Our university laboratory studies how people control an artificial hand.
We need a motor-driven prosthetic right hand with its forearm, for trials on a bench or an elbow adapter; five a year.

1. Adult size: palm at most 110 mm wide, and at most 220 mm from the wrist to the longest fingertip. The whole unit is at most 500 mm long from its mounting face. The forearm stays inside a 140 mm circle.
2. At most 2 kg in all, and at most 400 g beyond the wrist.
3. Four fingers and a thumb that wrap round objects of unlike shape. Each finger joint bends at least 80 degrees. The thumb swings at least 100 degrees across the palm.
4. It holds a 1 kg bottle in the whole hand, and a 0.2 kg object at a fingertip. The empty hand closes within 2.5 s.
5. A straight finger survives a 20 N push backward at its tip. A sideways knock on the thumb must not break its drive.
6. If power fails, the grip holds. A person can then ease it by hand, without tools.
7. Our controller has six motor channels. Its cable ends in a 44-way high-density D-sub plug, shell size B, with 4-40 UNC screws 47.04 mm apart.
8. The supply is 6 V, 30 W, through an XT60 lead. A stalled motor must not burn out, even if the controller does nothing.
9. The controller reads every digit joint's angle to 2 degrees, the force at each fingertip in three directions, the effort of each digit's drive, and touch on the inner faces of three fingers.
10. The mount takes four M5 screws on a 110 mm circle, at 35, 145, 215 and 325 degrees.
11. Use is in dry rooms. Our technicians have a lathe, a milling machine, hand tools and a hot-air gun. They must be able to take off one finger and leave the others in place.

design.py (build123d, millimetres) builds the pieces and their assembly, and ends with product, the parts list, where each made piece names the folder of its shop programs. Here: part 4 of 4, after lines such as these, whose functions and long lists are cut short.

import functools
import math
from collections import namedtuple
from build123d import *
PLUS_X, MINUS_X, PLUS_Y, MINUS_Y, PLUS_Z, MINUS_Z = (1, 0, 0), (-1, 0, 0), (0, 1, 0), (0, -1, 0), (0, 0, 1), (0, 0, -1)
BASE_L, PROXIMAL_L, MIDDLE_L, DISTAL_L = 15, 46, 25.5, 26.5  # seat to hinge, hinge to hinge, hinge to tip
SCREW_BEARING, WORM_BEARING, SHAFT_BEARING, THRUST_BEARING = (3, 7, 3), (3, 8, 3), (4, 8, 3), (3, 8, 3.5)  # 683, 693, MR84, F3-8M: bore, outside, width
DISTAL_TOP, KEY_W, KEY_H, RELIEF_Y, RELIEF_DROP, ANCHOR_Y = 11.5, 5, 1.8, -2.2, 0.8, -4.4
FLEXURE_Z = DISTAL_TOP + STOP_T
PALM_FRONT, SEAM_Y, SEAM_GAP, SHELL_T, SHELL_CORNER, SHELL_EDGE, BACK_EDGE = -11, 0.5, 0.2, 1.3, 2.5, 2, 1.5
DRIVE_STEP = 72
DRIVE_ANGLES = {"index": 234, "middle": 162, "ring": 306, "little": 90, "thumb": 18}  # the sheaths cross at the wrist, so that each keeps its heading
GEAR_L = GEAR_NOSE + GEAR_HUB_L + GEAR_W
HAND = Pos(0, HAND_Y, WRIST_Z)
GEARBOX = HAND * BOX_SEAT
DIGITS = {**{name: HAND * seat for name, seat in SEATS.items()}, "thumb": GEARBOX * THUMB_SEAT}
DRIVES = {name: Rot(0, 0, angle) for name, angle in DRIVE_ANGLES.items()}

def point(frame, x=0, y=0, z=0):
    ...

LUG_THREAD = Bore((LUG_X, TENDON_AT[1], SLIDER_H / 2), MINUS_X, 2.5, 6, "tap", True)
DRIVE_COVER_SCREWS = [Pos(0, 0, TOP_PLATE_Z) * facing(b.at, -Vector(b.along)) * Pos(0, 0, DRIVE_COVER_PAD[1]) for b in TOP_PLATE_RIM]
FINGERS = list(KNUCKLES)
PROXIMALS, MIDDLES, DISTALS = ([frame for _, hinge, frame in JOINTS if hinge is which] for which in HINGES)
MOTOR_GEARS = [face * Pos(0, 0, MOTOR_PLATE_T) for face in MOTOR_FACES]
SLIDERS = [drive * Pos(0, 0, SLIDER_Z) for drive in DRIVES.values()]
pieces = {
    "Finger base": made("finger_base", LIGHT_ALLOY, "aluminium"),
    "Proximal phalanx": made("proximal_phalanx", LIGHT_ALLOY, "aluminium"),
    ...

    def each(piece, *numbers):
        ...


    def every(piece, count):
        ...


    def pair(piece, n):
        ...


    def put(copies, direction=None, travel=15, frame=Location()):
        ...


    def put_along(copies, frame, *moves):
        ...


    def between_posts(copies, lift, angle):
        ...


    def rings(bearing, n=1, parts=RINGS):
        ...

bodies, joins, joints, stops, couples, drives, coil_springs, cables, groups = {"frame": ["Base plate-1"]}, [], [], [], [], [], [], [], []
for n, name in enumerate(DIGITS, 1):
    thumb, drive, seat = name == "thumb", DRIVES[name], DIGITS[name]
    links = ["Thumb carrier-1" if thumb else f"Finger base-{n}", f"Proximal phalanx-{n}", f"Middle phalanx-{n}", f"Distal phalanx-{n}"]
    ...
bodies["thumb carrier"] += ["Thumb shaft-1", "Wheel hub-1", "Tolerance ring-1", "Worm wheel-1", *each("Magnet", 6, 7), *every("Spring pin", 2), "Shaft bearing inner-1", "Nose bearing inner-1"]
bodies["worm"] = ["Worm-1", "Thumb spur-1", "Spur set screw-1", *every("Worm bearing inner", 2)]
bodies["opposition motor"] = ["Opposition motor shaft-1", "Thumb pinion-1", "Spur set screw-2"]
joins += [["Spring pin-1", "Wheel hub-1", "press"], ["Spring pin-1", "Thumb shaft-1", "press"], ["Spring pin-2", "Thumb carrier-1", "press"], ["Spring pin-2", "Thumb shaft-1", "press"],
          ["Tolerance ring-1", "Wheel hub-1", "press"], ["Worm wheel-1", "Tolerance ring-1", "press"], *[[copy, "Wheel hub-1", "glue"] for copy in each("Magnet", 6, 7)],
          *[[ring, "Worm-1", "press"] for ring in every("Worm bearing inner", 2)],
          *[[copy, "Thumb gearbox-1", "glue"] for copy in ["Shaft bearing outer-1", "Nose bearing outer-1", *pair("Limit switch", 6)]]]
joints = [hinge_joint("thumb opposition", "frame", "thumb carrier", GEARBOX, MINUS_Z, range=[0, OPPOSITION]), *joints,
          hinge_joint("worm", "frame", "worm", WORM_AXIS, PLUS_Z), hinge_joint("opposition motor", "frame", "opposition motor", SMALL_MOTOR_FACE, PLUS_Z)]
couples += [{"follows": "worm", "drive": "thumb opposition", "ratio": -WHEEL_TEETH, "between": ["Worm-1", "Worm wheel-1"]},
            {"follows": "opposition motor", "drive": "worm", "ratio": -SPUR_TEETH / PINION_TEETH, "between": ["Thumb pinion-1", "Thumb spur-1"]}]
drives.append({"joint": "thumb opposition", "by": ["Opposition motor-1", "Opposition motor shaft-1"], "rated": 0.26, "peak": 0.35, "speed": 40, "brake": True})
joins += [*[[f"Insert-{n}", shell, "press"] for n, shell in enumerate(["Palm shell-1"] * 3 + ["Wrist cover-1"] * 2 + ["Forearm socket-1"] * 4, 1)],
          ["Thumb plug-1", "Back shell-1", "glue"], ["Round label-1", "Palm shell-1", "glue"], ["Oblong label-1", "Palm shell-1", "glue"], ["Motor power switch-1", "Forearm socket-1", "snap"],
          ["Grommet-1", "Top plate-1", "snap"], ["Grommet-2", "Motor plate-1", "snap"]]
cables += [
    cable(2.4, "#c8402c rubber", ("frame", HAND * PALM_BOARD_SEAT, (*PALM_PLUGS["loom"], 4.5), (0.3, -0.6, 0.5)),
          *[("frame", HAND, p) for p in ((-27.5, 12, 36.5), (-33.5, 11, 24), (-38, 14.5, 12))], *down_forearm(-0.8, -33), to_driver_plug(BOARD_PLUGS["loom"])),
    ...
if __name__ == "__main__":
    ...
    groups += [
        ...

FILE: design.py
        {"group": "palm shell", "steps": [put("Palm shell-1"), put(every("Insert", 3), PLUS_Y), put(["Round label-1", "Oblong label-1"], MINUS_Y, 5)]},
        {"group": "back shell", "steps": [put("Back shell-1"), put("Thumb plug-1", MINUS_Y)]},
        {"group": "hand", "steps": [
            put("Palm frame-1"), *[step for n, name in enumerate(FINGERS, 1) for step in (put(f"@{name} digit", PLUS_Z, 15, DIGITS[name]), put(pair("Finger screw", n), MINUS_Z, 11, DIGITS[name]))],
            put_along("@gearbox", GEARBOX, (17, 0, 0), (0, 0, -30)), put(every("Gearbox screw", 2), MINUS_Y), put("@thumb digit", MINUS_Z, 20, GEARBOX), put("Spring pin-2", MINUS_Y),
            put("Palm board-1", PLUS_Y), put(every("Palm board screw", 2), PLUS_Y)]},
        {"group": "cover", "steps": [put("Wrist cover-1"), put(each("Insert", 4, 5), MINUS_Z, 8)]},
        {"group": "wrist", "steps": [
            put("Wrist plate-1"), put(every("Post", 4), MINUS_Z, 5), put(every("Wrist screw", 4), PLUS_Z), put("@cover", PLUS_Z), put(every("Cover screw", 2), MINUS_Z),
            put("@hand", PLUS_Z, 20), put(every("Foot screw", 3), MINUS_Z), put("@palm shell", MINUS_Y, 25), put("@back shell", PLUS_Y, 25), put(every("Shell screw", 3), PLUS_Y, 30)]},
        {"group": "switches", "steps": [put("Switch column-1"), *[put(pair("Limit switch", n), PLUS_X, 5, drive) for n, drive in enumerate(DRIVES.values(), 1)]]},
        {"group": "motors", "steps": [
            put("Motor plate-1"), *[step for n in range(1, 6) for step in (
                put([f"Flexion motor-{n}", f"Flexion motor shaft-{n}"], MINUS_Z), put(pair("Motor screw", n), PLUS_Z), put(f"Motor gear-{n}", PLUS_Z),
                put(f"Set screw-{n}", PLUS_X, 8, MOTOR_GEARS[n - 1]), put(rings("Screw bearing", 2 * n - 1), PLUS_Z, 1 + GEAR_L + SCREW_BEARING[2]))]]},
        {"group": "socket", "steps": [put("Forearm socket-1"), put(each("Insert", 6, 7, 8, 9), MINUS_Y, 8), put(["Signal socket-1", "Supply inlet-1", "Motor power switch-1"], PLUS_Y, 20),
                                      put(every("Panel screw", 2), PLUS_Y), put(every("Screwlock", 2), PLUS_Y), put(every("Screwlock nut", 2), MINUS_Y, 8)]},
        {"group": "base", "steps": [put("Base plate-1"), put(every("Board spacer", 4), PLUS_Z), put("Driver board-1", PLUS_Z), put(every("Driver board screw", 4), PLUS_Z)]},
        *[{"group": f"adjuster {n}", "steps": [put(f"Sheath adjuster-{n}"), put(f"Lock nut-{n}", MINUS_Z, 21), put(f"Adjuster spacer-{n}", MINUS_Z, 19)]} for n in range(1, 6)]]
    # Each tendon's eye comes down through its adjuster and the slider's well, takes its thimble outside the pocket and is drawn in with it, before the drive cover is lowered.
    # The leads are plugged in through the hatch's opening.
    order = [
        *groups, put("Top plate-1"), *[put(rings("Screw bearing", 2 * n), PLUS_Z, 5) for n in range(1, 6)],
        put(every("Upper column", 5), MINUS_Z, 5), put(each("Column screw", 2, 4, 6, 8, 10), PLUS_Z), put("@wrist", PLUS_Z, 20), put(every("Post screw", 4), MINUS_Z, 60),
        put(every("Guide rod", 5), MINUS_Z, 5), *[put(f"@{name} spindle", MINUS_Z, 70) for name in DRIVES],
        *[between_posts(f"Release knob-{n}", 12, angle) for n, angle in enumerate(DRIVE_ANGLES.values(), 1)], *[put(f"Knob pin-{n}", PLUS_X, 10, drive) for n, drive in enumerate(DRIVES.values(), 1)],
        *[between_posts(f"@adjuster {n}", 20, angle + DRIVE_STEP / 2) for n, angle in enumerate(DRIVE_ANGLES.values(), 1)],
        put("@switches", MINUS_Z, 60), put("@motors", MINUS_Z, 20), put(every("Lower column", 5), MINUS_Z, 15),
        *[put(f"{piece}-{n}", PLUS_X, 25, drive) for n, drive in enumerate(DRIVES.values(), 1) for piece in ("Tendon thimble", "Thimble screw")],
        put(every("Grommet", 2), MINUS_X, 12), put("Cable tie-1", MINUS_Z, 8), put("Drive cover-1", MINUS_Z, 175),
        *[put(f"Drive cover screw-{n}", PLUS_Z, 10, at) for n, at in enumerate(DRIVE_COVER_SCREWS, 1)], put("@socket", MINUS_Z, 105), put("@base", MINUS_Z, 20),
        put(each("Column screw", 1, 3, 5, 7, 9), MINUS_Z, 20), put(every("Socket screw", 3), MINUS_Z, 20), put("Socket hatch-1", MINUS_Y, 35), put(every("Hatch screw", 4), MINUS_Y, 20)]

    def grasp(opposition, thumb, *fingers, seconds=1.25):
        return {"move": {"thumb opposition": opposition, "thumb base": thumb, **{f"{name} base": angle for name, angle in zip(FINGERS, fingers)}}, "seconds": seconds}

    product = {
        "name": "CyberHand prosthetic hand", "yearly": 5, "pieces": pieces, "bodies": bodies, "joins": joins, "joints": joints, "stops": stops, "couples": couples,
        "drives": drives, "springs": coil_springs, "cables": cables, "order": order,
        "tools": [{"on": "Palm frame-1", "at": point(HAND, 0, -40, 75), "payload_kg": 1}, *[{"on": f"Tip cap-{n}", "at": point(tip, z=DISTAL_L), "payload_kg": 0.2} for n, tip in enumerate(DISTALS, 1)]],
        "show": [grasp(100, 46, 0, 0, 0, 0, seconds=2.5), grasp(80, 15, 25, 25, 25, 25, seconds=0.8), grasp(80, 22, 36, 36, 75, 75), grasp(20, 5, 85, 85, 85, 85, seconds=1.5), grasp(0, 0, 0, 0, 0, 0, seconds=2.2)],
        "spec": {"grams": 1800, "volts": 6, "watts": 30, "loads": [  # the tendon at the top of its sensor's range, and a power grip on the palm
            {"on": "Tendon stop-2", "newtons": 120, "way": MINUS_Z, "at": point(DISTALS[1], 0, ANCHOR_Y, FLEXURE_Z)},
            {"on": "Slider-2", "newtons": 120, "way": PLUS_Z, "at": point(SLIDERS[1], *LUG_THREAD.at)},
            {"on": "Palm shell-1", "newtons": 70, "way": PLUS_Y, "at": point(HAND, -12, PALM_FRONT, 55)}]}}
